**Background**

Film crews and clubs fly small first-person-view camera quadcopters indoors, close to people, furniture and walls. They build and repair the machines themselves. They need a bare quadcopter frame kit with ducts round its propellers, to which they add their own motors, electronics, camera and battery.

**Goals**

- Run 76.2 mm propellers with a tip gap under 2 mm. Blades must not touch when a hand pushes 10 N on a rim or corner.
- Fly without the ducts on 89 mm propellers, at 4.6 N thrust per motor.
- Tilt the camera from level to 30° up.
- Keep knock damage in parts that can be changed with hand keys, without opening the electronics bay.
- Open the bay with no more than six screws, ducts in place.

**Constraints**

- Ready-to-fit frame with ducts: at most 110 g, and 260 × 220 × 45 mm for the carrying case.
- Motors: 18.5 mm across, four M2 holes on a 9 mm circle, 12 to 15.5 mm from base to propeller hub; hubs 5 mm high.
- Control board: up to 36 mm square, M2 holes on 25.5 or 20 mm squares. Video unit: up to 29 mm square, M2 holes on a 20 mm square.
- Camera: 20 mm wide, 14 mm lens, M2 side screws.
- Battery: up to 110 g, 34 × 75 mm, under a 15 mm strap. It must stay supported in a landing of ten times gravity. Other equipment weighs about 80 g.
- Use in dry weather, indoors and out, 0 to 40 °C.
- About 400 kits a year, at a middle price. Spares must be affordable.
- The maker is a small airframe firm with routing, milling, turning, laser cutting, plastic printing and thermoforming. Outside suppliers offer moulding, casting, sheet metal, die cutting and standard hardware.

**Design reasoning**

**What loads the frame**

Three cases size the structure. With open propellers, each motor lifts 4.6 N. In a hard landing the battery presses with 0.11 kg × 9.81 × 10 = 11 N. In handling, 10 N acts on a rim or corner. That also covers one foot in a level landing: about 0.29 kg in all, at ten times gravity, gives 28 N, or 7 N on each of four feet.

Strength is the easier half. The ducts must stay round and in place to within a millimetre or so, so stiffness decides most sections.

**Placing four rotors round a battery**

Open 89 mm propellers set the fore-and-aft spacing: 93 mm leaves 4 mm between them. Across the frame I use 130 mm, which makes a 160 mm diagonal.

A square layout with that diagonal would space the rotors 113 mm both ways. With duct lips 100 mm across, only 13 mm would remain for the body. At 130 mm there are 30 mm between the lips, enough for a camera cage 24 mm wide. The rear rims are cut flat, 35 mm apart, so that the 34 mm battery passes.

On each side the two lips overlap by 7 mm, so both rings become one piece.

**Stiff arms from a cheap sheet**

Carbon laminate, 3 mm thick, is the obvious choice. Phenolic laminate costs less, has nearly the same density and does not conduct, so it cannot short a board or screen an antenna. It has about 7 GPa against carbon's 55, and depth has to make up for that.

The arm cross is routed from 6 mm sheet. Each arm is a channel, open below, with 1.6 mm walls under a 1 mm top. At 50 mm from the middle its second moment is about 92 mm⁴. A flat strip of the same weight would be 2.5 mm thick and have 14 mm⁴. The channel is still only about half as stiff as 3 mm carbon.

Ribs carry the bending through the hub. Two motors on one side give 2 × 4.6 × 65 = 598 N mm. A level landing is worse: two feet give 2 × 7 × 100.4 = 1,406 N mm. The three hub ribs, 8 mm wide together and 6 mm deep, have a section modulus of 48 mm³, so they see at most 29 MPa. Phenolic bears about three times that.

Arms bolted on singly would be cheaper to replace, but they need clamp plates and more screws. I keep the arms and the bay floor in one piece, so a broken arm costs the whole cross. Whether it may is still open with the buyer.

**Carrying the ducts beyond the motors**

The arms could run on to the outer corners, but then a broken tip would scrap the cross. They end just beyond the motor seats. A separate brace on each side lies under two seats and reaches out to the duct feet. It comes off for open flight.

The brace is 3.5 mm phenolic, thinned to 2 mm along the bar and under the motors. Its outer toes keep the full depth. A 10 N push on a foot gives 10 × 30.5 = 305 N mm at the inner screw recess. Counting only the toe's own taper, without the bar that joins it, 4.8 mm of full-depth material remains there and sees about 31 MPa.

The motor screws pass through brace and arm: 2 + 4.5 mm, so an M2 × 9 screw enters the motor by 2.5 mm. Without braces, M2 × 7 does the same.

**Two rings in one print**

Moulding would need large tools for a left and a right duct, at 400 of each a year. Thermoformed rings would still need separate posts and bosses. I print each twin duct in PA12 powder, with rings, three posts and fixing points in one piece.

The throat is 79 mm across, which leaves 1.4 mm at the blade tips. It runs straight from 23 to 27 mm above the ground, then opens in a bell mouth up to 39 mm. The wall thins from 1.4 to 1.2 mm, and a curled rim stiffens it. Walls of 1.1 to 0.9 mm would save about 6 g on the two ducts, but at the crest they would bear only (0.9 / 1.2)² = 56% of the bending, too little for a guard that hits walls near people. The curl is partly filled on the outboard side, which meets walls first.

Motor seats lie 8.5 mm above the ground. With half of a 5 mm hub added, the blades' middle runs between 23 and 26.5 mm for the permitted motors. The shortest motor puts it level with the throat's lower edge, where a shim helps.

**Screws that must not squeeze nylon**

An M3 screw at 0.5 N m clamps with about 0.5 / (0.2 × 0.003) = 830 N. Under its head that would be 48 MPa on PA12, which would creep. Aluminium sleeves therefore carry the clamping force through the duct's rear ear and front boss. Their seats are reamed, because a printed hole is too inexact for a press fit.

Three thread-forming M2 screws enter each duct's posts from below, 6 mm deep. The feet cup the brace tips and keep the screw heads off the ground.

**The bay, the battery and the camera**

The top plate is 2 mm phenolic, on four M3 standoffs 22 mm high. Two slimmer standoffs prop it under the battery, with no screw under the pad. With 11 N in the middle of the 58 mm front span, the two 4.5 mm rails beside a window see 27 MPa. A 3 mm foam pad, die-cut with an adhesive back, keeps the battery off the front screw heads.

Two 2 mm phenolic plates hold the camera. A printed cradle would suit only a few cameras; plates 20 mm apart accept many with side screws. They are keyed to floor and top plate, and stand 0.1 mm taller than the standoffs, so that the front screws clamp them. At 30° of tilt the lens clears the upper cross standoff by 1.4 mm, and at 35° by 0.1 mm. Friction at the side screws holds the angle and lets the camera slip in a crash.

In closed slots of the top plate, a broken cage plate would stay caught until the bay was opened. The slots therefore run out to the top plate's sides. With the duct beside it off, the user slackens the two front top screws, takes out the lower cross standoff's screw and the camera's on that side, and draws the cage plate out sideways. In use neither cage plate can move inward past floor and top plate, and the cross standoffs tie each to the other. Between each slot and the nearest window the top plate keeps 4.6 mm, which sees 11 MPa in the battery's landing.

**Wires**

Motor leads lie on the flat arms and run to the control board in the middle. The video unit sits behind it. Two slots in the floor take ties for leads, capacitor and antenna. The open sides give access to plugs.

**Building and opening it**

Press nuts go into the arms first. The cage plates and lower cross standoff follow, then the body standoffs, top plate, its two front screws and the pad. Braces are screwed on from below, and the ducts are lowered over their tips. Duct screws, rear ear screws, the upper cross standoff and boss screws finish the frame.

To open the bay, the user removes four top screws, lifts the plate's nose off the cage tabs and draws it forward from under the ears, which must flex by a tenth or two of a millimetre. A duct comes off with five screws while the bay stays closed.

**Check against the brief**

- Size: met, 230 × 193 × 39 mm within 260 × 220 × 45 mm.
- Mass: not shown yet. Summed part volumes give about 102 g against 110 g, but sheet and print tolerances could use up the difference; the first kit must be weighed, and lightened if it is over.
- Tip gap: met as drawn, 1.4 mm against 2 mm; the roundness of prints is to be measured.
- 10 N push: to be tested. With walls of 1.1 to 0.9 mm I estimate contact at about 12 N on a front lip and 18 N on a foot; the thicker walls drawn can only raise this. Warmth lowers it, so the push must also be worked out and tested at 40 °C; if blades touch, the rings must be stiffened.
- Open flight: propeller clearance met, 4 mm; strength met by calculation, 598 / 48 = 12 MPa in the hub ribs, a seventh of what phenolic bears. Seat deflection, estimated at 0.8 mm, is to be tested.
- Camera tilt: met, level with 2.25 mm and 30° with 1.4 mm of lens clearance.
- Motors, boards, camera and battery: all fit, with little room to spare, but the shortest motors leave half the blade below the throat. They need a shim and longer screws, which aren't in the model yet. A 29 mm video unit clears the rear standoffs by 0.5 mm, a 20 mm camera fits without side play, and the battery has 0.5 mm a side between the rear rims.
- Battery landing load: met by calculation, 27 MPa in the top plate, about a third of phenolic's strength.
- Bay access: four screws, but to be tested. As the plate is drawn forward, its nose passes the front duct lips with only about 0.1 mm a side. Printed lips vary by more, so the nose must be narrowed first.
- Knock damage: partly missed. Ducts, braces and cage plates can be changed with the bay closed, a duct with five screws. A broken arm means opening it. Arms that come off from outside would need the clamp plates I avoided, which the model doesn't have, so I ask the buyer whether a broken arm may mean opening the bay.
- Dry use at 0 to 40 °C: the materials bear it, but PA12 is softer when warm, and the ducts' stiffness at 40 °C isn't shown yet.
- Price and spares: not costed. The kit and each spare, above all duct and arm cross, must be priced before release.

The weak spots are known. A bare arm with its motor may resonate near 115 Hz, which the motors pass as they speed up. Its vibration must be measured; if it builds up, the arms need deeper channels. A fast hit on a wall can split a duct. With people close by, it must not shed pieces or bare the blades. The rings may go on sale only once impact tests with the propellers running have proved this. If they fail, they need a still thicker wall, within the 8 g left under the mass limit, or a nylon that is tougher but no softer. Threads in nylon wear with repeated changes. How many they last is to be found, and if too few, the posts need metal inserts.

design.py (build123d, millimetres) builds the pieces and their assembly, and ends with product, the parts list, where each made piece names the folder of its shop programs. Its other words: bodies: what moves as one, the first standing still; joins: how the copies of a body hold; order: each copy with the way it comes from, and how far; carries: the load of its use; yearly: how many are made in a year; spec: the ratings, loads, sizes and flows of such a product.

FILE: design.py
"""Ducted FPV quadcopter frame for 3 inch propellers, as sold: without motors, boards, camera or battery.

The nose points to -y, the craft's left is +x, and the origin lies on the floor under the middle of the rotors.
"""
from math import acos, atan2, cos, degrees, hypot, radians, sin

from build123d import *


# Rotor axes: an X of 160 diagonal, wider than long
ROTOR_X, ROTOR_Y = 65, 46.5
ARM_LENGTH = hypot(ROTOR_X, ROTOR_Y)
ARM_ANGLE = degrees(atan2(ROTOR_Y, ROTOR_X))

# Sheets and levels, from the floor up
PLATE_MATERIAL = "phenolic laminate"
TOP_T, CAGE_T, PAD_T = 2, 2, 3
ARM_T, BRACE_T = 6, 3.5  # about twice the depth of carbon for its stiffness, and relieved from below for its weight
DECK_T, BAR_T, SKIN_T = 2, 2, 1  # what the reliefs leave of the body's floor, of the brace, and over the pockets
BAY_H = 22
BRACE_Z, ARM_Z = 0.5, 2.5
LAP_Z = BRACE_Z + BRACE_T  # the braces are let into the ends of the arms, and carry the ducts
BAR_Z = LAP_Z - BAR_T
BAY_Z = ARM_Z + ARM_T  # the body's floor and the motor seats
DECK_Z = BAY_Z - DECK_T
TOP_Z = BAY_Z + BAY_H
PAD_Z = TOP_Z + TOP_T

# Holes and joints of the routed plates
M2, M2_PITCH, M2_CLEAR, M2_CORE = 2, 0.4, 2.2, 1.6
M3, M3_PITCH, M3_CLEAR, M3_CORE = 3, 0.5, 3.2, 2.5  # close clearance holes, which leave the standoffs their seat
TAB_L, TAB_LEAD, SLOT_PLAY = 6, 0.4, 0.3  # the play outlasts sheet and router tolerance together; the top screws clamp the cage
RELIEF_R, RELIEF_INSET = 0.8, 0.52  # dog-bones in the corners of slots and tabs
WINDOW_R, POCKET_R = 3, 1.6
RUN_OUT = 4  # of an open relief, past the plate's edge

# Arm cross, in one piece with the body's floor
CROTCH_X, SHOULDER = 14.5, (18.5, 21.5)  # where an arm's two edges leave the hub
CROTCH_R, SHOULDER_R = 2, 7
NECK_AT, NECK_W = 74, 7
SEAT_D, SEAT_BLEND = 15, 4
HORN_AT, HORN_D, HORN_T = 13, 8.5, 2.5
MOTOR_CIRCLE, SHAFT_RELIEF = 9, 4.2  # 1404 motor face: 4 x M2 on a 9 mm bolt circle
STACK_SQUARES = (25.5, 20)  # flight controller patterns 25.5 x 25.5 and 20 x 20, M2, both free for the board's own screws
ARM_RIB, HUB_RIB, END_RIB = 1.6, 2, 3  # walls of the channel under each arm, and the frame that joins them under the hub
CHANNEL_END, LAP_AT = 69, 72  # along the arm
HORN_STEP_AT = 8  # from here inward the motor seat stands higher than the horn, and lifts the blades into the throat
HUB_POCKET_W, HUB_WINDOW = 30, (14, 13)  # two of each, with a rib between them

# Side brace
BRACE_X, BRACE_W = 77, 6.5
POST_AT, TOE_ROOT_W, TOE_W = 43.5, 9.5, 6.5
KNEE_R, TOE_BLEND = 6, 60
KEEL_AT, HEAD_RECESS = 6.5, 3.8  # the toe has the sheet's full depth from here outward, with the screw heads sunk in it

# Body
TOP_W, DECK_W, TAIL_Y, CORNER_R = 30, 28, 68, 3
TOP_NOSE_Y, TOP_NOSE_R = -36, 2
FRONT_POST, REAR_POST = (6, -29), (10, 64)
MID_POST = (10, 29)  # this pair props the top plate under the battery, and has no screw under the pad
DECK_NOSE_Y, DECK_SHOULDER_Y, SHOULDER_EDGE = -40, -26, 1.5
DECK_RELIEF_R, DECK_RELIEF_INSET = 1.1, 0.72  # dog-bones for the longer cutter that this sheet needs
VIDEO_Y, VIDEO_SQUARE, VIDEO_WINDOW = 46.5, 20, (14, 26)  # video unit pattern 20 x 20, M2
TIE_YS, TIE_SLOT = (28, 63.5), (10, 3)  # for ties round leads, capacitor and antenna
TOP_WINDOWS = ((-18.5, 10, 8), (-2.5, 21, 18), (17, 21, 15), (39, 21, 11))  # under the pad: y, width, length
PAD_W, PAD_FRONT_Y, PAD_REAR_Y, PAD_R = 29, -24, 46, 2

# Camera cage; places are (y, z)
CAGE_W = 20  # bay for a 20 mm micro camera, or a 19 mm one with a washer at each side
CHIN, BROW, CAGE_RIM = (-66.5, 8), (-55.5, 35.5), 3.5
NOSE_R = 42
HEEL, NAPE_Y = 3, -37
CAGE_WAIST_Z, CAGE_BACK_Y, CAGE_BACK_H, CAGE_BLEND = 20, -15, 4, 2
CAGE_WINDOW = [(-63.5, 13), (-54, 11), (-45.5, 16), (-45.5, 26), (-57, 31.5), (-62, 25)]
CAGE_WINDOW_R = 4.5
NUB, NUB_R = (-49.5, 13.5), 1.2  # on the window's sill
BACK_WINDOW_AT, BACK_WINDOW = (-34.5, 18), (10, 12)
CAMERA_PIVOT, LUG_R = (-49, 19.5), 2.7  # M2 side screw; a 14 mm lens of any length clears both standoffs from 0 to 35 degrees up
DECK_TAB_Y, TOP_TAB_Y = -34, -20.5
CAGE_NIP = 0.1  # the cage plates are this much taller than the standoffs, so that the two front screws clamp them between floor and top plate

# Twin duct
THROAT_R, LIP_R = 39.5, 50
EXIT_Z, THROAT_Z, CREST_Z = 23, 27, 39
RIM_R, RIM_END = 3, -30
THROAT_WALL, WALL = 1.4, 1.2  # the wall thins from the throat to the crest, and the rim is a curl, open below
BUMPER_T, BUMPER_SLANT, BUMPER_ARC = 2.4, 40, (-20, 110)  # the curl is filled on the side that meets walls
FLAT_X, FLAT_DROP = 17.5, 1.5  # the rear rims are flattened beside the battery
POST_D, POST_BLEND, RIB_W = 6, 0.8, 3.5
FOOT_D, FOOT_H, FOOT_EDGE = 11, 5.5, 1
FOOT_PLAY, FOOT_LEAD = 0.3, 0.4
FLARE_Z, FLARE_D = 11, 19  # trumpet at the head of the middle post
FLARE_LIP, FLARE_DISH_Z = 3, 14  # its rim and its hollow
EAR_W, EAR_T, EAR_RAMP = 7.5, 1.5, 3.5
BOSS_D, BOSS_SEAT_X, BOSS_BORE = 6.5, 20, 4.8
EAR_SLEEVE_D, BOSS_SLEEVE_D, SLEEVE_PRESS = 5, 3.5, 0.05  # metal sleeves in reamed seats carry the screws' clamping force past the nylon
SEAT_STOCK = 0.05  # on the diameter: the sleeves' seats are drawn as printed, and the reamer takes this out
PILOT_D, PILOT_DEPTH, PILOT_MOUTH = 1.6, 8, 2.4

# Bought standoffs
BODY_STANDOFF_D, CAGE_STANDOFF_D, MID_STANDOFF_D = 5, 4.5, 3.5
KNURL_LAND, KNURL_ROW, KNURL_TEETH, KNURL_DEPTH = 2, 1, 12, 0.25  # a diamond knurl between plain ends
THREAD_DEPTH, END_CHAMFER = 8, 0.1

# Bought hardware. Heads: diameter, height, key size
BUTTON_M2, BUTTON_M3, CAP_M2 = (3.5, 1.3, 1.3), (5.7, 1.65, 2), (3.8, 2, 1.5)
BODY_SCREW_L, EAR_SCREW_L, SHORT_SCREW_L, DUCT_SCREW_L, BOSS_SCREW_L = 6, 8, 6, 8, 14
WASHER_D, WASHER_T = 4.5, 0.3  # DIN 433, captive on the boss screw
PRESS_NUT_D, PRESS_NUT_H, PRESS_NUT_EDGE = 5, 1, 0.2
PRESS_HOLE_D, PRESS_PILOT_D, PRESS_SHANK_L = 3.5, 3.4, 2
PRESS_KNURL_D, PRESS_ROOT_D, PRESS_TEETH = 3.8, 3.3, 16  # the teeth stand 0.3 over the drilled hole

UP = (Align.CENTER, Align.CENTER, Align.MIN)
DOWN = (Align.CENTER, Align.CENTER, Align.MAX)
QUARTERS = [(-1, -1), (1, -1), (-1, 1), (1, 1)]


def on_arm(along, across=0.0):
    """A place on the rear left arm, from the middle of the frame."""
    a = radians(ARM_ANGLE)
    return along * cos(a) - across * sin(a), along * sin(a) + across * cos(a)


def pair(x, y):
    return [(-x, y), (x, y)]


def four(x, y):
    return [(a * x, b * y) for a, b in QUARTERS]


SEAT, HORN, TOE = [on_arm(ARM_LENGTH + along) for along in (0, HORN_AT, POST_AT)]
DUCT_POSTS = [(TOE[0], -TOE[1]), (BRACE_X, 0), TOE]
NOSE_POSTS, MID_POSTS, TAIL_POSTS = pair(*FRONT_POST), pair(*MID_POST), pair(*REAR_POST)
BODY_POSTS = NOSE_POSTS + TAIL_POSTS
STACK_HOLES = [p for side in STACK_SQUARES for p in four(side / 2, side / 2)]
HUB_L = 2 * SHOULDER[1]
HUB_POCKET_L = (HUB_L - HUB_RIB) / 2 - END_RIB
HUB_POCKETS = [(0, end * (HUB_RIB + HUB_POCKET_L) / 2) for end in (-1, 1)]
ARM_EDGES = [(CROTCH_X, 0), on_arm(NECK_AT, -NECK_W / 2), on_arm(NECK_AT, NECK_W / 2), SHOULDER]
VIDEO_HOLES = [(x, VIDEO_Y + y) for x, y in four(VIDEO_SQUARE / 2, VIDEO_SQUARE / 2)]
MOTOR_HOLES = [p for a, b in four(MOTOR_CIRCLE / 8**0.5, MOTOR_CIRCLE / 8**0.5) for p in four(*on_arm(ARM_LENGTH + a, b))]
CAGE_IN, CAGE_OUT = CAGE_W / 2, CAGE_W / 2 + CAGE_T
CREST_R = LIP_R - RIM_R
HORN_Z = LAP_Z + HORN_T


def near(sketch, *places):
    """The sketch's corners nearest to these places."""
    return [sketch.vertices().sort_by_distance((x, y, 0))[0] for x, y in places]


def upright(plane):
    """The plane that stands on this one's x axis."""
    return Plane(plane.origin, x_dir=plane.x_dir, z_dir=-plane.y_dir)


def teardrop(root, root_d, tip, tip_d):
    """Two circles on the arm's line, joined by their tangents."""
    slant = degrees(acos((root_d - tip_d) / 2 / (Vector(tip) - Vector(root)).length))
    with BuildSketch(mode=Mode.PRIVATE) as drop:
        with BuildLine():
            back = CenterArc(root, root_d / 2, ARM_ANGLE + slant, 360 - 2 * slant)
            front = CenterArc(tip, tip_d / 2, ARM_ANGLE - slant, 2 * slant)
            Line(back @ 1, front @ 0)
            Line(front @ 1, back @ 0)
        make_face()
    return drop.sketch


def tab_slot(along_x, along_y):
    """A slot for a tab of this section, with its play and a dog-bone at each corner."""
    with BuildSketch(mode=Mode.PRIVATE) as slot:
        Rectangle(along_x + SLOT_PLAY, along_y + SLOT_PLAY)
        with GridLocations(along_x + SLOT_PLAY - 2 * RELIEF_INSET, along_y + SLOT_PLAY - 2 * RELIEF_INSET, 2, 2):
            Circle(RELIEF_R)
    return slot.sketch


def star(tip_d, root_d, teeth):
    """The corners of a knurl's section."""
    return [Vector(d / 2, 0).rotate(Axis.Z, k * 180 / teeth) for k, d in enumerate((tip_d, root_d) * teeth)]


def along_arm(along):
    """The place on the rear left arm whose x axis runs outward along it."""
    return Pos(*on_arm(along)) * Rot(0, 0, ARM_ANGLE)


def arm_ends(start):
    """Covers all four arms from this far along them to beyond their tips."""
    with BuildSketch(mode=Mode.PRIVATE) as ends:
        with Locations(along_arm(start)):
            RectangleRounded(ARM_LENGTH + HORN_AT + HORN_D / 2 + RUN_OUT - start, SEAT_D + RUN_OUT, POCKET_R, align=(Align.MIN, Align.CENTER))
        mirror(about=Plane.XZ)
        mirror(about=Plane.YZ)
    return ends.sketch


def arm_cross_steps():
    """What is routed out of the top face: {name: (sketch, depth)}."""
    return {"horn": (arm_ends(ARM_LENGTH + HORN_STEP_AT), BAY_Z - HORN_Z)}


def arm_cross_reliefs():
    """What is routed out of the underside: {name: (sketch, depth)}."""
    with BuildSketch(mode=Mode.PRIVATE) as deck:
        for start, end in ((HUB_L / 2, TAIL_Y + RUN_OUT / 2), (DECK_NOSE_Y - RUN_OUT / 2, -HUB_L / 2)):
            with Locations((0, (start + end) / 2)):
                RectangleRounded(DECK_W + 2 * RUN_OUT, end - start, POCKET_R)
    with BuildSketch(mode=Mode.PRIVATE) as pockets:
        Polygon((0, 0), *ARM_EDGES[:3], Vector(SHOULDER) + (Vector(SHOULDER) - Vector(ARM_EDGES[2])) / 4, align=None)
        offset(amount=-ARM_RIB, kind=Kind.INTERSECTION)
        split(bisect_by=Plane.YZ.offset(HUB_POCKET_W / 2 + HUB_RIB))
        with Locations(along_arm(CHANNEL_END)):
            Rectangle(SEAT_D, SEAT_D, align=(Align.MIN, Align.CENTER), mode=Mode.SUBTRACT)
        offset(amount=-POCKET_R)
        offset(amount=POCKET_R)
        mirror(about=Plane.XZ)
        mirror(about=Plane.YZ)
        with Locations(*HUB_POCKETS):
            RectangleRounded(HUB_POCKET_W, HUB_POCKET_L, WINDOW_R)
    return {"lap": (arm_ends(LAP_AT), LAP_Z - ARM_Z), "floor": (deck.sketch, ARM_T - DECK_T), "pocket": (pockets.sketch, ARM_T - SKIN_T)}


def arm_cross_plan():
    """The four arms and the body's floor, whose nose is as wide as the cage's standoffs are long."""
    side = DECK_W / 2
    with BuildSketch(mode=Mode.PRIVATE) as plan:
        # One arm with its motor seat and the horn that carries the brace, mirrored to two
        Polygon((0, 0), *ARM_EDGES, (0, HUB_L / 2), align=None)
        add(teardrop(SEAT, SEAT_D, HORN, HORN_D))
        fillet(near(plan, *[on_arm(ARM_LENGTH - SEAT_D / 2, edge * NECK_W / 2) for edge in (-1, 1)]), SEAT_BLEND)
        fillet(near(plan, SHOULDER), SHOULDER_R)
        mirror(about=Plane.XZ)
        # Half of the floor, with the tab that carries a cage plate
        Polygon((0, DECK_NOSE_Y), (CAGE_IN, DECK_NOSE_Y), (CAGE_IN, DECK_SHOULDER_Y), (side, DECK_SHOULDER_Y), (side, TAIL_Y), (0, TAIL_Y), align=None)
        fillet(near(plan, (CROTCH_X, 0), (side, -HUB_L / 2), (side, HUB_L / 2)), CROTCH_R)
        fillet(near(plan, (side, TAIL_Y)), CORNER_R)
        fillet(near(plan, (CAGE_IN, DECK_NOSE_Y), (side, DECK_SHOULDER_Y)), SHOULDER_EDGE)
        with Locations((CAGE_IN, DECK_TAB_Y)):
            Rectangle(CAGE_T, TAB_L, align=(Align.MIN, Align.CENTER))
        chamfer(near(plan, *[(CAGE_OUT, DECK_TAB_Y + end * TAB_L / 2) for end in (-1, 1)]), TAB_LEAD)
        reliefs = [DECK_TAB_Y - TAB_L / 2 - DECK_RELIEF_INSET, DECK_TAB_Y + TAB_L / 2 + DECK_RELIEF_INSET, DECK_SHOULDER_Y - DECK_RELIEF_INSET]
        with Locations(*[(CAGE_IN + DECK_RELIEF_INSET, y) for y in reliefs]):
            Circle(DECK_RELIEF_R, mode=Mode.SUBTRACT)
        mirror(about=Plane.YZ)
        with Locations(*HUB_POCKETS):
            RectangleRounded(*HUB_WINDOW, WINDOW_R, mode=Mode.SUBTRACT)
        with Locations((0, VIDEO_Y)):
            RectangleRounded(*VIDEO_WINDOW, WINDOW_R, mode=Mode.SUBTRACT)
        with Locations(*[(0, y) for y in TIE_YS]):
            SlotOverall(*TIE_SLOT, mode=Mode.SUBTRACT)
        for places, d in ((MOTOR_HOLES + STACK_HOLES + VIDEO_HOLES + MID_POSTS, M2_CLEAR), (BODY_POSTS, M3_CLEAR), (four(*HORN), PRESS_HOLE_D), (four(*SEAT), SHAFT_RELIEF)):
            with Locations(*places):
                Circle(d / 2, mode=Mode.SUBTRACT)
    return plan.sketch


def make_arm_cross():
    """Below its flat top each arm is a channel, and ribs round the hub carry its bending on to the other three."""
    with BuildPart() as cross:
        extrude(arm_cross_plan(), amount=ARM_T, dir=(0, 0, 1))
        for relief, depth in arm_cross_reliefs().values():
            extrude(relief, amount=depth, dir=(0, 0, 1), mode=Mode.SUBTRACT)
        for step, depth in arm_cross_steps().values():
            extrude(Pos(0, 0, ARM_T) * step, amount=depth, dir=(0, 0, -1), mode=Mode.SUBTRACT)
    return cross.part


def toe_outline(play=0.0):
    """The taper from under the motor seat out to the corner post."""
    return teardrop(SEAT, TOE_ROOT_W + 2 * play, TOE, TOE_W + 2 * play)


def brace_reliefs():
    """What is routed out of the underside: {name: (sketch, depth)}. The bar and the pads are thin; the toes keep their depth."""
    keel = [Vector(on_arm(ARM_LENGTH + KEEL_AT, across)) for across in (-SEAT_D - BRACE_W, SEAT_D)]
    inside = ROTOR_X - SEAT_D / 2 - RUN_OUT / 2
    with BuildSketch(mode=Mode.PRIVATE) as bar:
        Polygon((inside, 0), (keel[0].X, 0), *keel, (inside, keel[1].Y), align=None)
        mirror(about=Plane.XZ)
        fillet(bar.vertices(), POCKET_R)
    with BuildSketch(mode=Mode.PRIVATE) as heads:
        with Locations(*[(x, end * y) for x, y in (HORN, TOE) for end in (-1, 1)]):
            Circle(HEAD_RECESS / 2)
    return {"bar": (bar.sketch, BRACE_T - BAR_T), "head recess": (heads.sketch, BRACE_T - BAR_T)}


def make_brace():
    """The left brace; turned half round it is the right one. The motor screws pass through its two pads."""
    with BuildPart() as brace:
        with BuildSketch() as plan:
            with Locations((BRACE_X, 0)):
                Rectangle(BRACE_W, HORN[1], align=(Align.CENTER, Align.MIN))
            add(toe_outline())
            with Locations(SEAT):
                Circle(SEAT_D / 2)
            Polygon(SEAT, (ROTOR_X, ROTOR_Y - SEAT_D / 2), (BRACE_X, ROTOR_Y - SEAT_D / 2), (BRACE_X, HORN[1]), align=None)
            fillet(near(plan, (BRACE_X + BRACE_W / 2, HORN[1])), KNEE_R)
            fillet(near(plan, on_arm(ARM_LENGTH + SEAT_D / 2, TOE_ROOT_W / 2)), TOE_BLEND)
            fillet(near(plan, (BRACE_X - BRACE_W / 2, ROTOR_Y - SEAT_D / 2)), SEAT_BLEND)
            mirror(about=Plane.XZ)
        extrude(amount=BRACE_T)
        for relief, depth in brace_reliefs().values():
            extrude(relief, amount=depth, dir=(0, 0, 1), mode=Mode.SUBTRACT)
        for places, d in ((DUCT_POSTS + MOTOR_HOLES + four(*HORN), M2_CLEAR), (four(*SEAT), SHAFT_RELIEF)):
            with Locations(*[(x, y) for x, y in places if x > 0]):
                Hole(d / 2)
    return brace.part


def make_top_plate():
    """Held by four screws in plain view. With them out, its nose lifts off the cage's tabs and it draws forward from under the ducts' ears."""
    with BuildPart() as top:
        with BuildSketch() as plan:
            with Locations((0, TOP_NOSE_Y)):
                Rectangle(TOP_W, TAIL_Y - TOP_NOSE_Y, align=(Align.CENTER, Align.MIN))
            fillet(near(plan, *pair(TOP_W / 2, TOP_NOSE_Y)), TOP_NOSE_R)
            fillet(near(plan, *pair(TOP_W / 2, TAIL_Y)), CORNER_R)
            for y, width, length in TOP_WINDOWS:
                with Locations((0, y)):
                    RectangleRounded(width, length, WINDOW_R, mode=Mode.SUBTRACT)
            # Open at the sides, so that a cage plate draws out with the bay closed
            slot = tab_slot(TOP_W - CAGE_W, TAB_L)
            with Locations(*pair(TOP_W / 2, TOP_TAB_Y)):
                add(slot, mode=Mode.SUBTRACT)
        extrude(amount=TOP_T)
        with Locations(*BODY_POSTS):
            Hole(M3_CLEAR / 2)
    return top.part


def make_cage_plate():
    """Drawn flat: its x is the frame's y, and its y the frame's z."""
    keel, back_y = CHIN[1] - CAGE_RIM, DECK_SHOULDER_Y - SLOT_PLAY / 2
    ceiling, shoulder = BAY_Z - CAGE_NIP / 2, TOP_Z + CAGE_NIP / 2
    back = [(back_y - HEEL, keel), (back_y, keel + HEEL), (back_y, CAGE_WAIST_Z), (CAGE_BACK_Y, TOP_Z - CAGE_BACK_H)]
    nape = Vector(NAPE_Y, shoulder)
    to_nape = nape - Vector(BROW)
    crown = Vector(BROW) + to_nape.normalized().rotate(Axis.Z, degrees(acos(CAGE_RIM / to_nape.length))) * CAGE_RIM
    with BuildPart() as plate:
        with BuildSketch() as side:
            with BuildLine():
                # The nose keeps one rim's width outside an arc through both cross standoffs
                spine = RadiusArc(CHIN, BROW, NOSE_R - CAGE_RIM, mode=Mode.PRIVATE)
                chin, brow = [Vector(p) + (Vector(p) - spine.arc_center).normalized() * CAGE_RIM for p in (CHIN, BROW)]
                RadiusArc((CHIN[0], keel), chin, CAGE_RIM)
                RadiusArc(chin, brow, NOSE_R)
                RadiusArc(brow, crown, CAGE_RIM)
                Polyline((CHIN[0], keel), *back, (CAGE_BACK_Y, shoulder), nape, crown)
            make_face()
            fillet(near(side, *back, (NAPE_Y, TOP_Z)), CAGE_BLEND)
            # Tab into the top plate
            with Locations((TOP_TAB_Y, shoulder)):
                Rectangle(TAB_L, TOP_T - SLOT_PLAY, align=(Align.CENTER, Align.MIN))
            chamfer(near(side, *[(TOP_TAB_Y + end * TAB_L / 2, PAD_Z) for end in (-1, 1)]), TAB_LEAD)
            with Locations(*[(TOP_TAB_Y + end * (TAB_L / 2 + RELIEF_INSET), shoulder + RELIEF_INSET) for end in (-1, 1)]):
                Circle(RELIEF_R, mode=Mode.SUBTRACT)
            # Slot for the floor's tab, on which its ceiling stands
            slot = tab_slot(TAB_L, DECK_T)
            with Locations((DECK_TAB_Y, ceiling - (DECK_T + SLOT_PLAY) / 2)):
                add(slot, mode=Mode.SUBTRACT)
        extrude(amount=CAGE_T)
        with BuildSketch() as window:
            Polygon(*CAGE_WINDOW, align=None)
            fillet(window.vertices(), CAGE_WINDOW_R)
            with Locations(NUB):
                Circle(NUB_R, mode=Mode.SUBTRACT)
            with Locations((CAMERA_PIVOT[0] + LUG_R, CAMERA_PIVOT[1])):
                SlotOverall(4 * LUG_R, 2 * LUG_R, mode=Mode.SUBTRACT)
            # In and out again: this rounds the roots of nub and lug for the cutter
            offset(amount=-RELIEF_R)
            offset(amount=RELIEF_R)
            with Locations(BACK_WINDOW_AT):
                RectangleRounded(*BACK_WINDOW, WINDOW_R)
        extrude(amount=CAGE_T, mode=Mode.SUBTRACT)
        with Locations(CHIN, BROW, CAMERA_PIVOT):
            Hole(M2_CLEAR / 2)
    return plate.part


def bell_mouth(at_throat, at_crest):
    """The inlet's quarter ellipse from throat to crest, at these depths under the air side."""
    return Edge.make_ellipse(CREST_R - THROAT_R - at_throat, CREST_Z - THROAT_Z - at_crest, Plane((CREST_R, THROAT_Z, 0)), 90, 180)


def ring_section():
    """Straight throat, bell mouth and curled rim, as radius and height."""
    with BuildSketch(mode=Mode.PRIVATE) as section:
        with BuildLine():
            add([bell_mouth(0, 0), bell_mouth(THROAT_WALL, WALL)])
            Polyline((THROAT_R, THROAT_Z), (THROAT_R, EXIT_Z), (THROAT_R + THROAT_WALL, EXIT_Z), (THROAT_R + THROAT_WALL, THROAT_Z))
            outer, inner = [CenterArc((CREST_R, CREST_Z - RIM_R), r, 90, RIM_END - 90) for r in (RIM_R, RIM_R - WALL)]
            TangentArc(outer @ 1, inner @ 1, tangent=outer % 1)
        make_face()
    return section.sketch


def curl_section(slant, depth):
    """What fills the curl from the middle of its wall to this depth under the rim, measured at this slant above the level."""
    with BuildSketch(mode=Mode.PRIVATE) as section:
        with Locations(Pos(CREST_R, CREST_Z - RIM_R) * Rot(0, 0, slant)):
            Circle(RIM_R - WALL / 2)
            with Locations((RIM_R - depth, 0)):
                Rectangle(depth, 2 * RIM_R, align=(Align.MIN, Align.CENTER), mode=Mode.INTERSECT)
    return section.sketch


def airway_section():
    """All that lies on the air side of the middle of the ring's wall."""
    with BuildSketch(mode=Mode.PRIVATE) as section:
        with BuildLine():
            add(bell_mouth(WALL / 2, WALL / 2))
            Polyline((THROAT_R + WALL / 2, THROAT_Z), (THROAT_R + WALL / 2, FOOT_H), (0, FOOT_H), (0, CREST_Z), (CREST_R, CREST_Z), (CREST_R, CREST_Z - WALL / 2))
        make_face()
    return section.sketch


def round_both_rotors(section, start=90, end=450):
    """The section turned about the two left rotor axes, between these angles from +x at the rear one; the two bodies end where they meet."""
    hub = Plane((*SEAT, 0), x_dir=Vector(1, 0).rotate(Axis.Z, start), z_dir=(0, 0, 1))
    with BuildPart(mode=Mode.PRIVATE) as both:
        revolve(upright(hub) * section, Axis(hub.origin, hub.z_dir), end - start)
        split(bisect_by=Plane.XZ, keep=Keep.BOTTOM)
        mirror(about=Plane.XZ)
    return both.part


def flattened_rings():
    """Both rings with their bumpers. Beside the battery the rear rim is cut back, and closed by a flat wall."""
    with BuildPart(mode=Mode.PRIVATE) as flat:
        add(round_both_rotors(curl_section(90, RIM_R + FLAT_DROP)))
        Box(FLAT_X + WALL, ROTOR_Y + LIP_R, CREST_Z, align=(Align.MIN, Align.MIN, Align.MIN), mode=Mode.INTERSECT)
    with BuildPart(mode=Mode.PRIVATE) as rings:
        add(round_both_rotors(ring_section()))
        add(round_both_rotors(curl_section(BUMPER_SLANT, BUMPER_T), *BUMPER_ARC))
        add(flat.part)
        Box(FLAT_X, ROTOR_Y + LIP_R, CREST_Z + WALL, align=(Align.MIN, Align.MIN, Align.MIN), mode=Mode.SUBTRACT)
    return rings.part


def make_left_duct():
    """Two rings in one print, on three posts, with an ear to the tail and a boss to the cage."""
    post_top = CREST_Z - 0.75 * WALL
    to_rotor = Vector(ROTOR_X, ROTOR_Y) - Vector(REAR_POST)
    ear = Plane((*REAR_POST, PAD_Z), x_dir=to_rotor, z_dir=(0, 0, 1))
    to_rim, to_throat = to_rotor.length - LIP_R, to_rotor.length - THROAT_R
    toe = Plane((*TOE, 0), x_dir=(*on_arm(1), 0), z_dir=(0, 0, 1))
    with BuildPart() as duct:
        # Corner post with its foot, and the rib that ties it to the throat
        with BuildSketch(upright(toe)) as post:
            Polygon((0, 0), (FOOT_D / 2, 0), (FOOT_D / 2, FOOT_H), (POST_D / 2, FOOT_H), (POST_D / 2, post_top), (0, post_top), align=None)
            fillet(near(post, (FOOT_D / 2, 0), (FOOT_D / 2, FOOT_H)), FOOT_EDGE)
            fillet(near(post, (POST_D / 2, FOOT_H)), POST_BLEND)
        revolve(axis=Axis(toe.origin, toe.z_dir))
        with BuildSketch(toe.offset(EXIT_Z)):
            Rectangle(POST_AT - THROAT_R, RIB_W, align=(Align.MAX, Align.CENTER))
        extrude(amount=post_top - EXIT_Z)
        # The foot cups the toe of the brace, and keeps it and its screw off the floor
        with BuildSketch():
            add(toe_outline(FOOT_PLAY))
        extrude(amount=LAP_Z, mode=Mode.SUBTRACT)
        for z, play in ((0, FOOT_PLAY + FOOT_LEAD), (2 * FOOT_LEAD, FOOT_PLAY)):
            with BuildSketch(Plane.XY.offset(z)):
                add(toe_outline(play))
        loft(mode=Mode.SUBTRACT)
        mirror(about=Plane.XZ)
        # Middle post, flaring into both rings
        with BuildSketch(upright(Plane((BRACE_X, 0, 0)))):
            with BuildLine():
                mouth = Vector(FLARE_D / 2, EXIT_Z + WALL)
                Polyline(mouth, mouth + (0, FLARE_LIP), mouth + (-FLARE_LIP / 2, FLARE_LIP), (0, FLARE_DISH_Z), (0, LAP_Z), (BRACE_W / 2, LAP_Z), (BRACE_W / 2, FLARE_Z))
                TangentArc((BRACE_W / 2, FLARE_Z), mouth, tangent=(0, 1))
            make_face()
        revolve(axis=Axis((BRACE_X, 0, 0), (0, 0, 1)))
        # Ear under the rear screw of the top plate
        with BuildSketch(ear):
            Circle(EAR_W / 2)
            Rectangle(to_throat, EAR_W, align=(Align.MIN, Align.CENTER))
        extrude(amount=EAR_T)
        with BuildSketch(upright(ear)):
            Polygon((EAR_RAMP, EAR_T), (to_throat, EAR_T), (to_throat, post_top - PAD_Z), (to_rim + RIM_R / 2, post_top - PAD_Z), align=None)
        extrude(amount=EAR_W / 2, both=True)
        # Boss in line with the upper cage standoff
        with BuildSketch(Plane.YZ.offset(CAGE_OUT)):
            with Locations(BROW):
                Circle(BOSS_D / 2)
        extrude(amount=ROTOR_X / 2 - CAGE_OUT)
        add(round_both_rotors(airway_section()), mode=Mode.SUBTRACT)
        add(flattened_rings())
        # Screw holes
        with Locations(Plane.YZ.offset(ROTOR_X / 2)):
            with Locations(BROW):
                CounterBoreHole((BOSS_SLEEVE_D - SLEEVE_PRESS - SEAT_STOCK) / 2, BOSS_BORE / 2, ROTOR_X / 2 - BOSS_SEAT_X, ROTOR_X / 2 - CAGE_OUT)
        with Locations(ear.offset(EAR_T)):
            Hole((EAR_SLEEVE_D - SLEEVE_PRESS - SEAT_STOCK) / 2, EAR_T)
        with Locations(*[Pos(x, y, LAP_Z) for x, y in DUCT_POSTS]):
            Cylinder(PILOT_D / 2, PILOT_DEPTH, align=UP, mode=Mode.SUBTRACT)
            Cone(PILOT_MOUTH / 2, 0, PILOT_MOUTH / 2, align=UP, mode=Mode.SUBTRACT)
    return duct.part


def make_right_duct():
    left = make_left_duct()
    with BuildPart() as duct:
        add(left)
        mirror(about=Plane.YZ, mode=Mode.REPLACE)
    return duct.part


def standoff(d, length, thread, core):
    """A bought round spacer with a diamond knurl, tapped from both ends."""
    rows, root_d = round((length - 2 * KNURL_LAND) / KNURL_ROW), d - 2 * KNURL_DEPTH
    with BuildPart() as spacer:
        for row in range(rows + 1):
            across = (root_d, root_d) if row in (0, rows) else (d, root_d) if row % 2 else (root_d, d)
            with BuildSketch(Plane.XY.offset(KNURL_LAND + row * KNURL_ROW)):
                Polygon(*star(*across, KNURL_TEETH), align=None)
        loft(ruled=True)
        with Locations((0, 0, 0), (0, 0, length - KNURL_LAND)):
            Cylinder(d / 2, KNURL_LAND, align=UP)
        chamfer(spacer.edges().filter_by(GeomType.CIRCLE), END_CHAMFER)
        Hole(core / 2)
        with Locations(Pos(0, 0, length), Rot(180, 0, 0)):
            Cylinder(thread / 2, THREAD_DEPTH, align=DOWN, mode=Mode.SUBTRACT)
    return spacer.part


def make_body_standoff():
    return standoff(BODY_STANDOFF_D, BAY_H, M3, M3_CORE)


def make_mid_standoff():
    return standoff(MID_STANDOFF_D, BAY_H, M2, M2_CORE)


def make_cage_standoff():
    return standoff(CAGE_STANDOFF_D, CAGE_W, M2, M2_CORE)


def sleeve(d, bore, length):
    """A bought plain spacer, as long as the nylon that it is pressed into is thick."""
    with BuildPart() as tube:
        Cylinder(d / 2, length, align=UP)
        chamfer(tube.edges().filter_by(GeomType.CIRCLE), END_CHAMFER)
        Hole(bore / 2)
    return tube.part


def make_battery_pad():
    with BuildPart() as pad:
        with BuildSketch():
            RectangleRounded(PAD_W, PAD_REAR_Y - PAD_FRONT_Y, PAD_R)
        extrude(amount=PAD_T)
    return pad.part


def socket_screw(kind, d, length, head):
    """A "button" or "cap" screw. Its head begins at z = 0, and its shank points to -z."""
    across, high, key = head
    with BuildPart() as screw:
        with BuildSketch(Plane.XZ):
            with BuildLine():
                Polyline((0, high), (0, -length), (0.4 * d, -length), (d / 2, -length + d / 10), (d / 2, 0), (across / 2, 0))
                if kind == "button":
                    Line((across / 2, 0), (across / 2, 0.15 * high))
                    RadiusArc((across / 2, 0.15 * high), (0.65 * key, high), -0.55 * across)
                    Line((0.65 * key, high), (0, high))
                else:
                    Polyline((across / 2, 0), (across / 2, 0.9 * high), (across / 2 - 0.1 * high, high), (0, high))
            make_face()
        revolve(axis=Axis.Z)
        with BuildSketch(Plane.XY.offset(high)):
            RegularPolygon(key / 2, 6, major_radius=False)
        extrude(amount=-0.6 * high, mode=Mode.SUBTRACT)
    return screw.part


def make_boss_screw():
    """The underside of its captive washer lies on z = 0."""
    plain = socket_screw("cap", M2, BOSS_SCREW_L, CAP_M2)
    with BuildPart() as screw:
        with Locations((0, 0, WASHER_T)):
            add(plain)
        Cylinder(WASHER_D / 2, WASHER_T, align=UP)
    return screw.part


def make_press_nut():
    """The flange stands on z = 0; below it the knurl bites into the laminate, and a plain pilot leads the way."""
    with BuildPart() as nut:
        Cylinder(PRESS_NUT_D / 2, PRESS_NUT_H, align=UP)
        chamfer(nut.edges().filter_by(GeomType.CIRCLE).sort_by(Axis.Z)[-1], PRESS_NUT_EDGE)
        with BuildSketch():
            Polygon(*star(PRESS_KNURL_D, PRESS_ROOT_D, PRESS_TEETH), align=None)
        extrude(amount=-PRESS_SHANK_L / 2)
        Cylinder(PRESS_PILOT_D / 2, PRESS_SHANK_L, align=DOWN)
        Hole(M2 / 2)
    return nut.part


def from_below(x, y, z):
    return Pos(x, y, z) * Rot(180, 0, 0)


def from_side(x, y, z):
    """The piece's z points outward, on the side where x lies."""
    return Pos(x, y, z) * Rot(0, 90 if x > 0 else -90, 0)


if __name__ == "__main__":
    brace, cage_plate = make_brace(), make_cage_plate()
    body_standoff, mid_standoff, cage_standoff = make_body_standoff(), make_mid_standoff(), make_cage_standoff()
    body_screw = socket_screw("button", M3, BODY_SCREW_L, BUTTON_M3)
    ear_screw = socket_screw("button", M3, EAR_SCREW_L, BUTTON_M3)
    short_screw = socket_screw("button", M2, SHORT_SCREW_L, BUTTON_M2)
    duct_screw = socket_screw("button", M2, DUCT_SCREW_L, BUTTON_M2)
    ear_sleeve, boss_sleeve = sleeve(EAR_SLEEVE_D, M3_CLEAR, EAR_T), sleeve(BOSS_SLEEVE_D, M2_CLEAR, BOSS_SEAT_X - CAGE_OUT)
    boss_screw, press_nut = make_boss_screw(), make_press_nut()
    assembly = Compound(children=[
        Pos(0, 0, ARM_Z) * make_arm_cross(),  # Arm cross-1
        Pos(0, 0, TOP_Z) * make_top_plate(),  # Top plate-1
        Pos(0, (PAD_FRONT_Y + PAD_REAR_Y) / 2, PAD_Z) * make_battery_pad(),  # Battery pad-1
        *[Pos(0, 0, BRACE_Z) * Rot(0, 0, turn) * brace for turn in (180, 0)],  # Brace
        *[Plane.YZ.offset(x).location * cage_plate for x in (-CAGE_OUT, CAGE_IN)],  # Cage plate
        Pos(0, 0, 0) * make_right_duct(),  # Right duct-1
        Pos(0, 0, 0) * make_left_duct(),  # Left duct-1
        *[Pos(x, y, BAY_Z) * body_standoff for x, y in BODY_POSTS],  # Body standoff
        *[Pos(x, y, BAY_Z) * mid_standoff for x, y in MID_POSTS],  # Mid standoff
        *[Pos(-CAGE_IN, y, z) * Rot(0, 90, 0) * cage_standoff for y, z in (CHIN, BROW)],  # Cage standoff
        *[from_below(x, y, DECK_Z) * body_screw for x, y in BODY_POSTS],  # Body screw
        *[Pos(x, y, PAD_Z) * body_screw for x, y in NOSE_POSTS],  # Body screw
        *[Pos(x, y, PAD_Z + EAR_T) * ear_screw for x, y in TAIL_POSTS],  # Ear screw
        *[Pos(x, y, PAD_Z) * ear_sleeve for x, y in TAIL_POSTS],  # Ear sleeve
        *[from_side(x, *CHIN) * short_screw for x in (-CAGE_OUT, CAGE_OUT)],  # Short screw
        *[from_below(x, y, DECK_Z) * short_screw for x, y in MID_POSTS],  # Short screw
        *[from_below(x, y, BAR_Z) * short_screw for x, y in four(*HORN)],  # Short screw
        *[from_side(x, *BROW) * boss_screw for x in (-BOSS_SEAT_X, BOSS_SEAT_X)],  # Boss screw
        *[from_side(x, *BROW) * boss_sleeve for x in (-CAGE_OUT, CAGE_OUT)],  # Boss sleeve
        *[from_below(side * x, y, BAR_Z) * duct_screw for side in (-1, 1) for x, y in DUCT_POSTS],  # Duct screw
        *[Pos(x, y, HORN_Z) * press_nut for x, y in four(*HORN)],  # Press nut
    ])


def copies(name, *numbers):
    return [f"{name}-{n}" for n in numbers]


def male(d, pitch, length):
    return [{"male": True, "d": d, "pitch": pitch, "from": [0, 0, 0], "to": [0, 0, -length]}]


def both_ends(d, pitch, length):
    return [{"male": False, "d": d, "pitch": pitch, "from": [0, 0, a], "to": [0, 0, b]} for a, b in ((0, THREAD_DEPTH), (length, length - THREAD_DEPTH))]


def put(names, way, travel=30):
    return {"put": names, "from": way, "travel": travel}


THRUST, BATTERY_LOAD = 4.6, 11  # N: one open rotor at full throttle; the heaviest pack in a landing of ten times gravity
ABOVE, BELOW, LEFT, RIGHT = [0, 0, 1], [0, 0, -1], [1, 0, 0], [-1, 0, 0]
DUCTS = ["Right duct-1", "Left duct-1"]
CARBON = {"material": PLATE_MATERIAL, "finish": "#1b1a1a plastic"}
NYLON = {"material": "PA12", "finish": "#6a6c71 plastic"}
GOLD = {"material": "aluminium 6061-T6", "finish": "#c9ac62 anodised aluminium"}
PLAIN_ALUMINIUM = {"material": "aluminium 6061-T6", "finish": "aluminium"}
BLACK_STEEL = {"material": "steel", "finish": "blackened steel"}

product = {
    "name": "Ducted FPV quadcopter frame, 3 inch",
    "yearly": 400,
    "pieces": {
        "Arm cross": {"folder": "arm_cross", **CARBON},
        "Top plate": {"folder": "top_plate", **CARBON},
        "Brace": {"folder": "brace", **CARBON},
        "Cage plate": {"folder": "cage_plate", **CARBON},
        "Left duct": {"folder": "left_duct", **NYLON},
        "Right duct": {"folder": "right_duct", **NYLON},
        "Battery pad": {"folder": "battery_pad", "material": "foam", "finish": "black rubber"},
        "Body standoff": {"bought": f"knurled round aluminium standoff M3 x {BAY_H}, {BODY_STANDOFF_D} across", **GOLD, "threads": both_ends(M3, M3_PITCH, BAY_H)},
        "Mid standoff": {"bought": f"knurled round aluminium standoff M2 x {BAY_H}, {MID_STANDOFF_D} across", **GOLD, "threads": both_ends(M2, M2_PITCH, BAY_H)},
        "Cage standoff": {"bought": f"knurled round aluminium standoff M2 x {CAGE_W}, {CAGE_STANDOFF_D} across", **GOLD, "threads": both_ends(M2, M2_PITCH, CAGE_W)},
        "Ear sleeve": {"bought": f"plain aluminium spacer {EAR_SLEEVE_D} x {M3_CLEAR} x {EAR_T}", **PLAIN_ALUMINIUM},
        "Boss sleeve": {"bought": f"plain aluminium spacer {BOSS_SLEEVE_D} x {M2_CLEAR} x {BOSS_SEAT_X - CAGE_OUT:g}", **PLAIN_ALUMINIUM},
        "Body screw": {"bought": f"ISO7380 M3x{BODY_SCREW_L}", "finish": "blackened steel"},
        "Ear screw": {"bought": f"ISO7380 M3x{EAR_SCREW_L}", "finish": "blackened steel"},
        "Short screw": {"bought": f"button head socket screw M2 x {SHORT_SCREW_L}", **BLACK_STEEL, "threads": male(M2, M2_PITCH, SHORT_SCREW_L)},
        "Duct screw": {"bought": f"thread-forming button head screw M2 x {DUCT_SCREW_L}", **BLACK_STEEL, "threads": male(M2, -M2_PITCH, DUCT_SCREW_L)},
        "Boss screw": {"bought": f"socket cap screw M2 x {BOSS_SCREW_L} with captive washer", **BLACK_STEEL, "threads": male(M2, M2_PITCH, BOSS_SCREW_L - WASHER_T)},
        "Press nut": {"bought": "knurled press nut M2 for laminates", "material": "steel", "finish": "zinc steel",
                      "threads": [{"male": False, "d": M2, "pitch": M2_PITCH, "from": [0, 0, PRESS_NUT_H], "to": [0, 0, -PRESS_SHANK_L]}]},
    },
    # The frame has no joint of its own, and nothing electric. It takes, from the buyer:
    # four 1404 motors on the seats, 12 to 15.5 from base to propeller hub, so that the blade tips run in the throat, on M2 x 9 screws (M2 x 7 without braces);
    # 76.2 mm propellers (tip gap 1.4) or, without ducts, 89 mm ones (4 apart; short screws then replace the boss screws);
    # a control board of up to 36 square, with its own screws and grommets, on either pattern; a video unit of up to 29 square on the rear floor;
    # a micro camera between the cage's lugs, its tilt held by the friction of its two side screws;
    # and a 4-cell pack of up to 110 g, 34 wide and 75 long on the pad, under a 15 mm strap round the top plate.
    "spec": {
        "grams": 102,
        "size": [2 * (ROTOR_X + LIP_R), 2 * (ROTOR_Y + LIP_R), CREST_Z],
        "mates": [["Arm cross-1", f"PCD {MOTOR_CIRCLE}"], *[["Arm cross-1", f"holes {side}"] for side in STACK_SQUARES]],
        "loads": [{"on": "Arm cross-1", "newtons": THRUST, "way": ABOVE, "at": [x, y, BAY_Z]} for x, y in four(*SEAT)],
    },
    "carries": [{"on": ["Battery pad-1"], "newtons": BATTERY_LOAD}],
    "bodies": {"frame": ["Arm cross-1"]},
    # Screws are tightened to 0.5 N m (M3) and 0.15 N m (M2)
    "joins": [
        *[[nut, "Arm cross-1", "press"] for nut in copies("Press nut", 1, 2, 3, 4)],
        *[[f"{tube}-{n}", duct, "press"] for n, duct in enumerate(DUCTS, 1) for tube in ("Ear sleeve", "Boss sleeve")],
        ["Battery pad-1", "Top plate-1", "glue"],
    ],
    "order": [
        {"put": ["Arm cross-1"]},
        put(copies("Press nut", 1, 2, 3, 4), ABOVE),
        {"put": ["Cage plate-1"], "path": [[0, 0, CAGE_NIP], [-5, 0, 0], [0, 0, 40]]},
        put(["Cage standoff-1"], LEFT),
        put(["Short screw-1"], RIGHT),
        {"put": ["Cage plate-2"], "path": [[0, 0, CAGE_NIP], [5, 0, 0], [0, 0, 40]]},
        put(["Short screw-2"], LEFT),
        put(copies("Body standoff", 1, 2, 3, 4) + copies("Mid standoff", 1, 2), ABOVE),
        put(copies("Body screw", 1, 2, 3, 4) + copies("Short screw", 3, 4), BELOW),
        put(["Top plate-1"], ABOVE),
        put(copies("Body screw", 5, 6), ABOVE),
        put(["Battery pad-1"], ABOVE),
        put(copies("Brace", 1, 2), BELOW),
        put(copies("Short screw", 5, 6, 7, 8), BELOW),
        {"group": "right", "steps": [{"put": ["Right duct-1"]}, put(["Ear sleeve-1"], ABOVE), put(["Boss sleeve-1"], LEFT)]},
        {"group": "left", "steps": [{"put": ["Left duct-1"]}, put(["Ear sleeve-2"], ABOVE), put(["Boss sleeve-2"], RIGHT)]},
        put(["@right"], ABOVE, 50),
        put(["@left"], ABOVE, 50),
        put(copies("Duct screw", 1, 2, 3, 4, 5, 6), BELOW),
        put(copies("Ear screw", 1, 2), ABOVE),
        put(["Cage standoff-2"], ABOVE),
        put(["Boss screw-1"], RIGHT, 20),
        put(["Boss screw-2"], LEFT, 20),
    ],
}
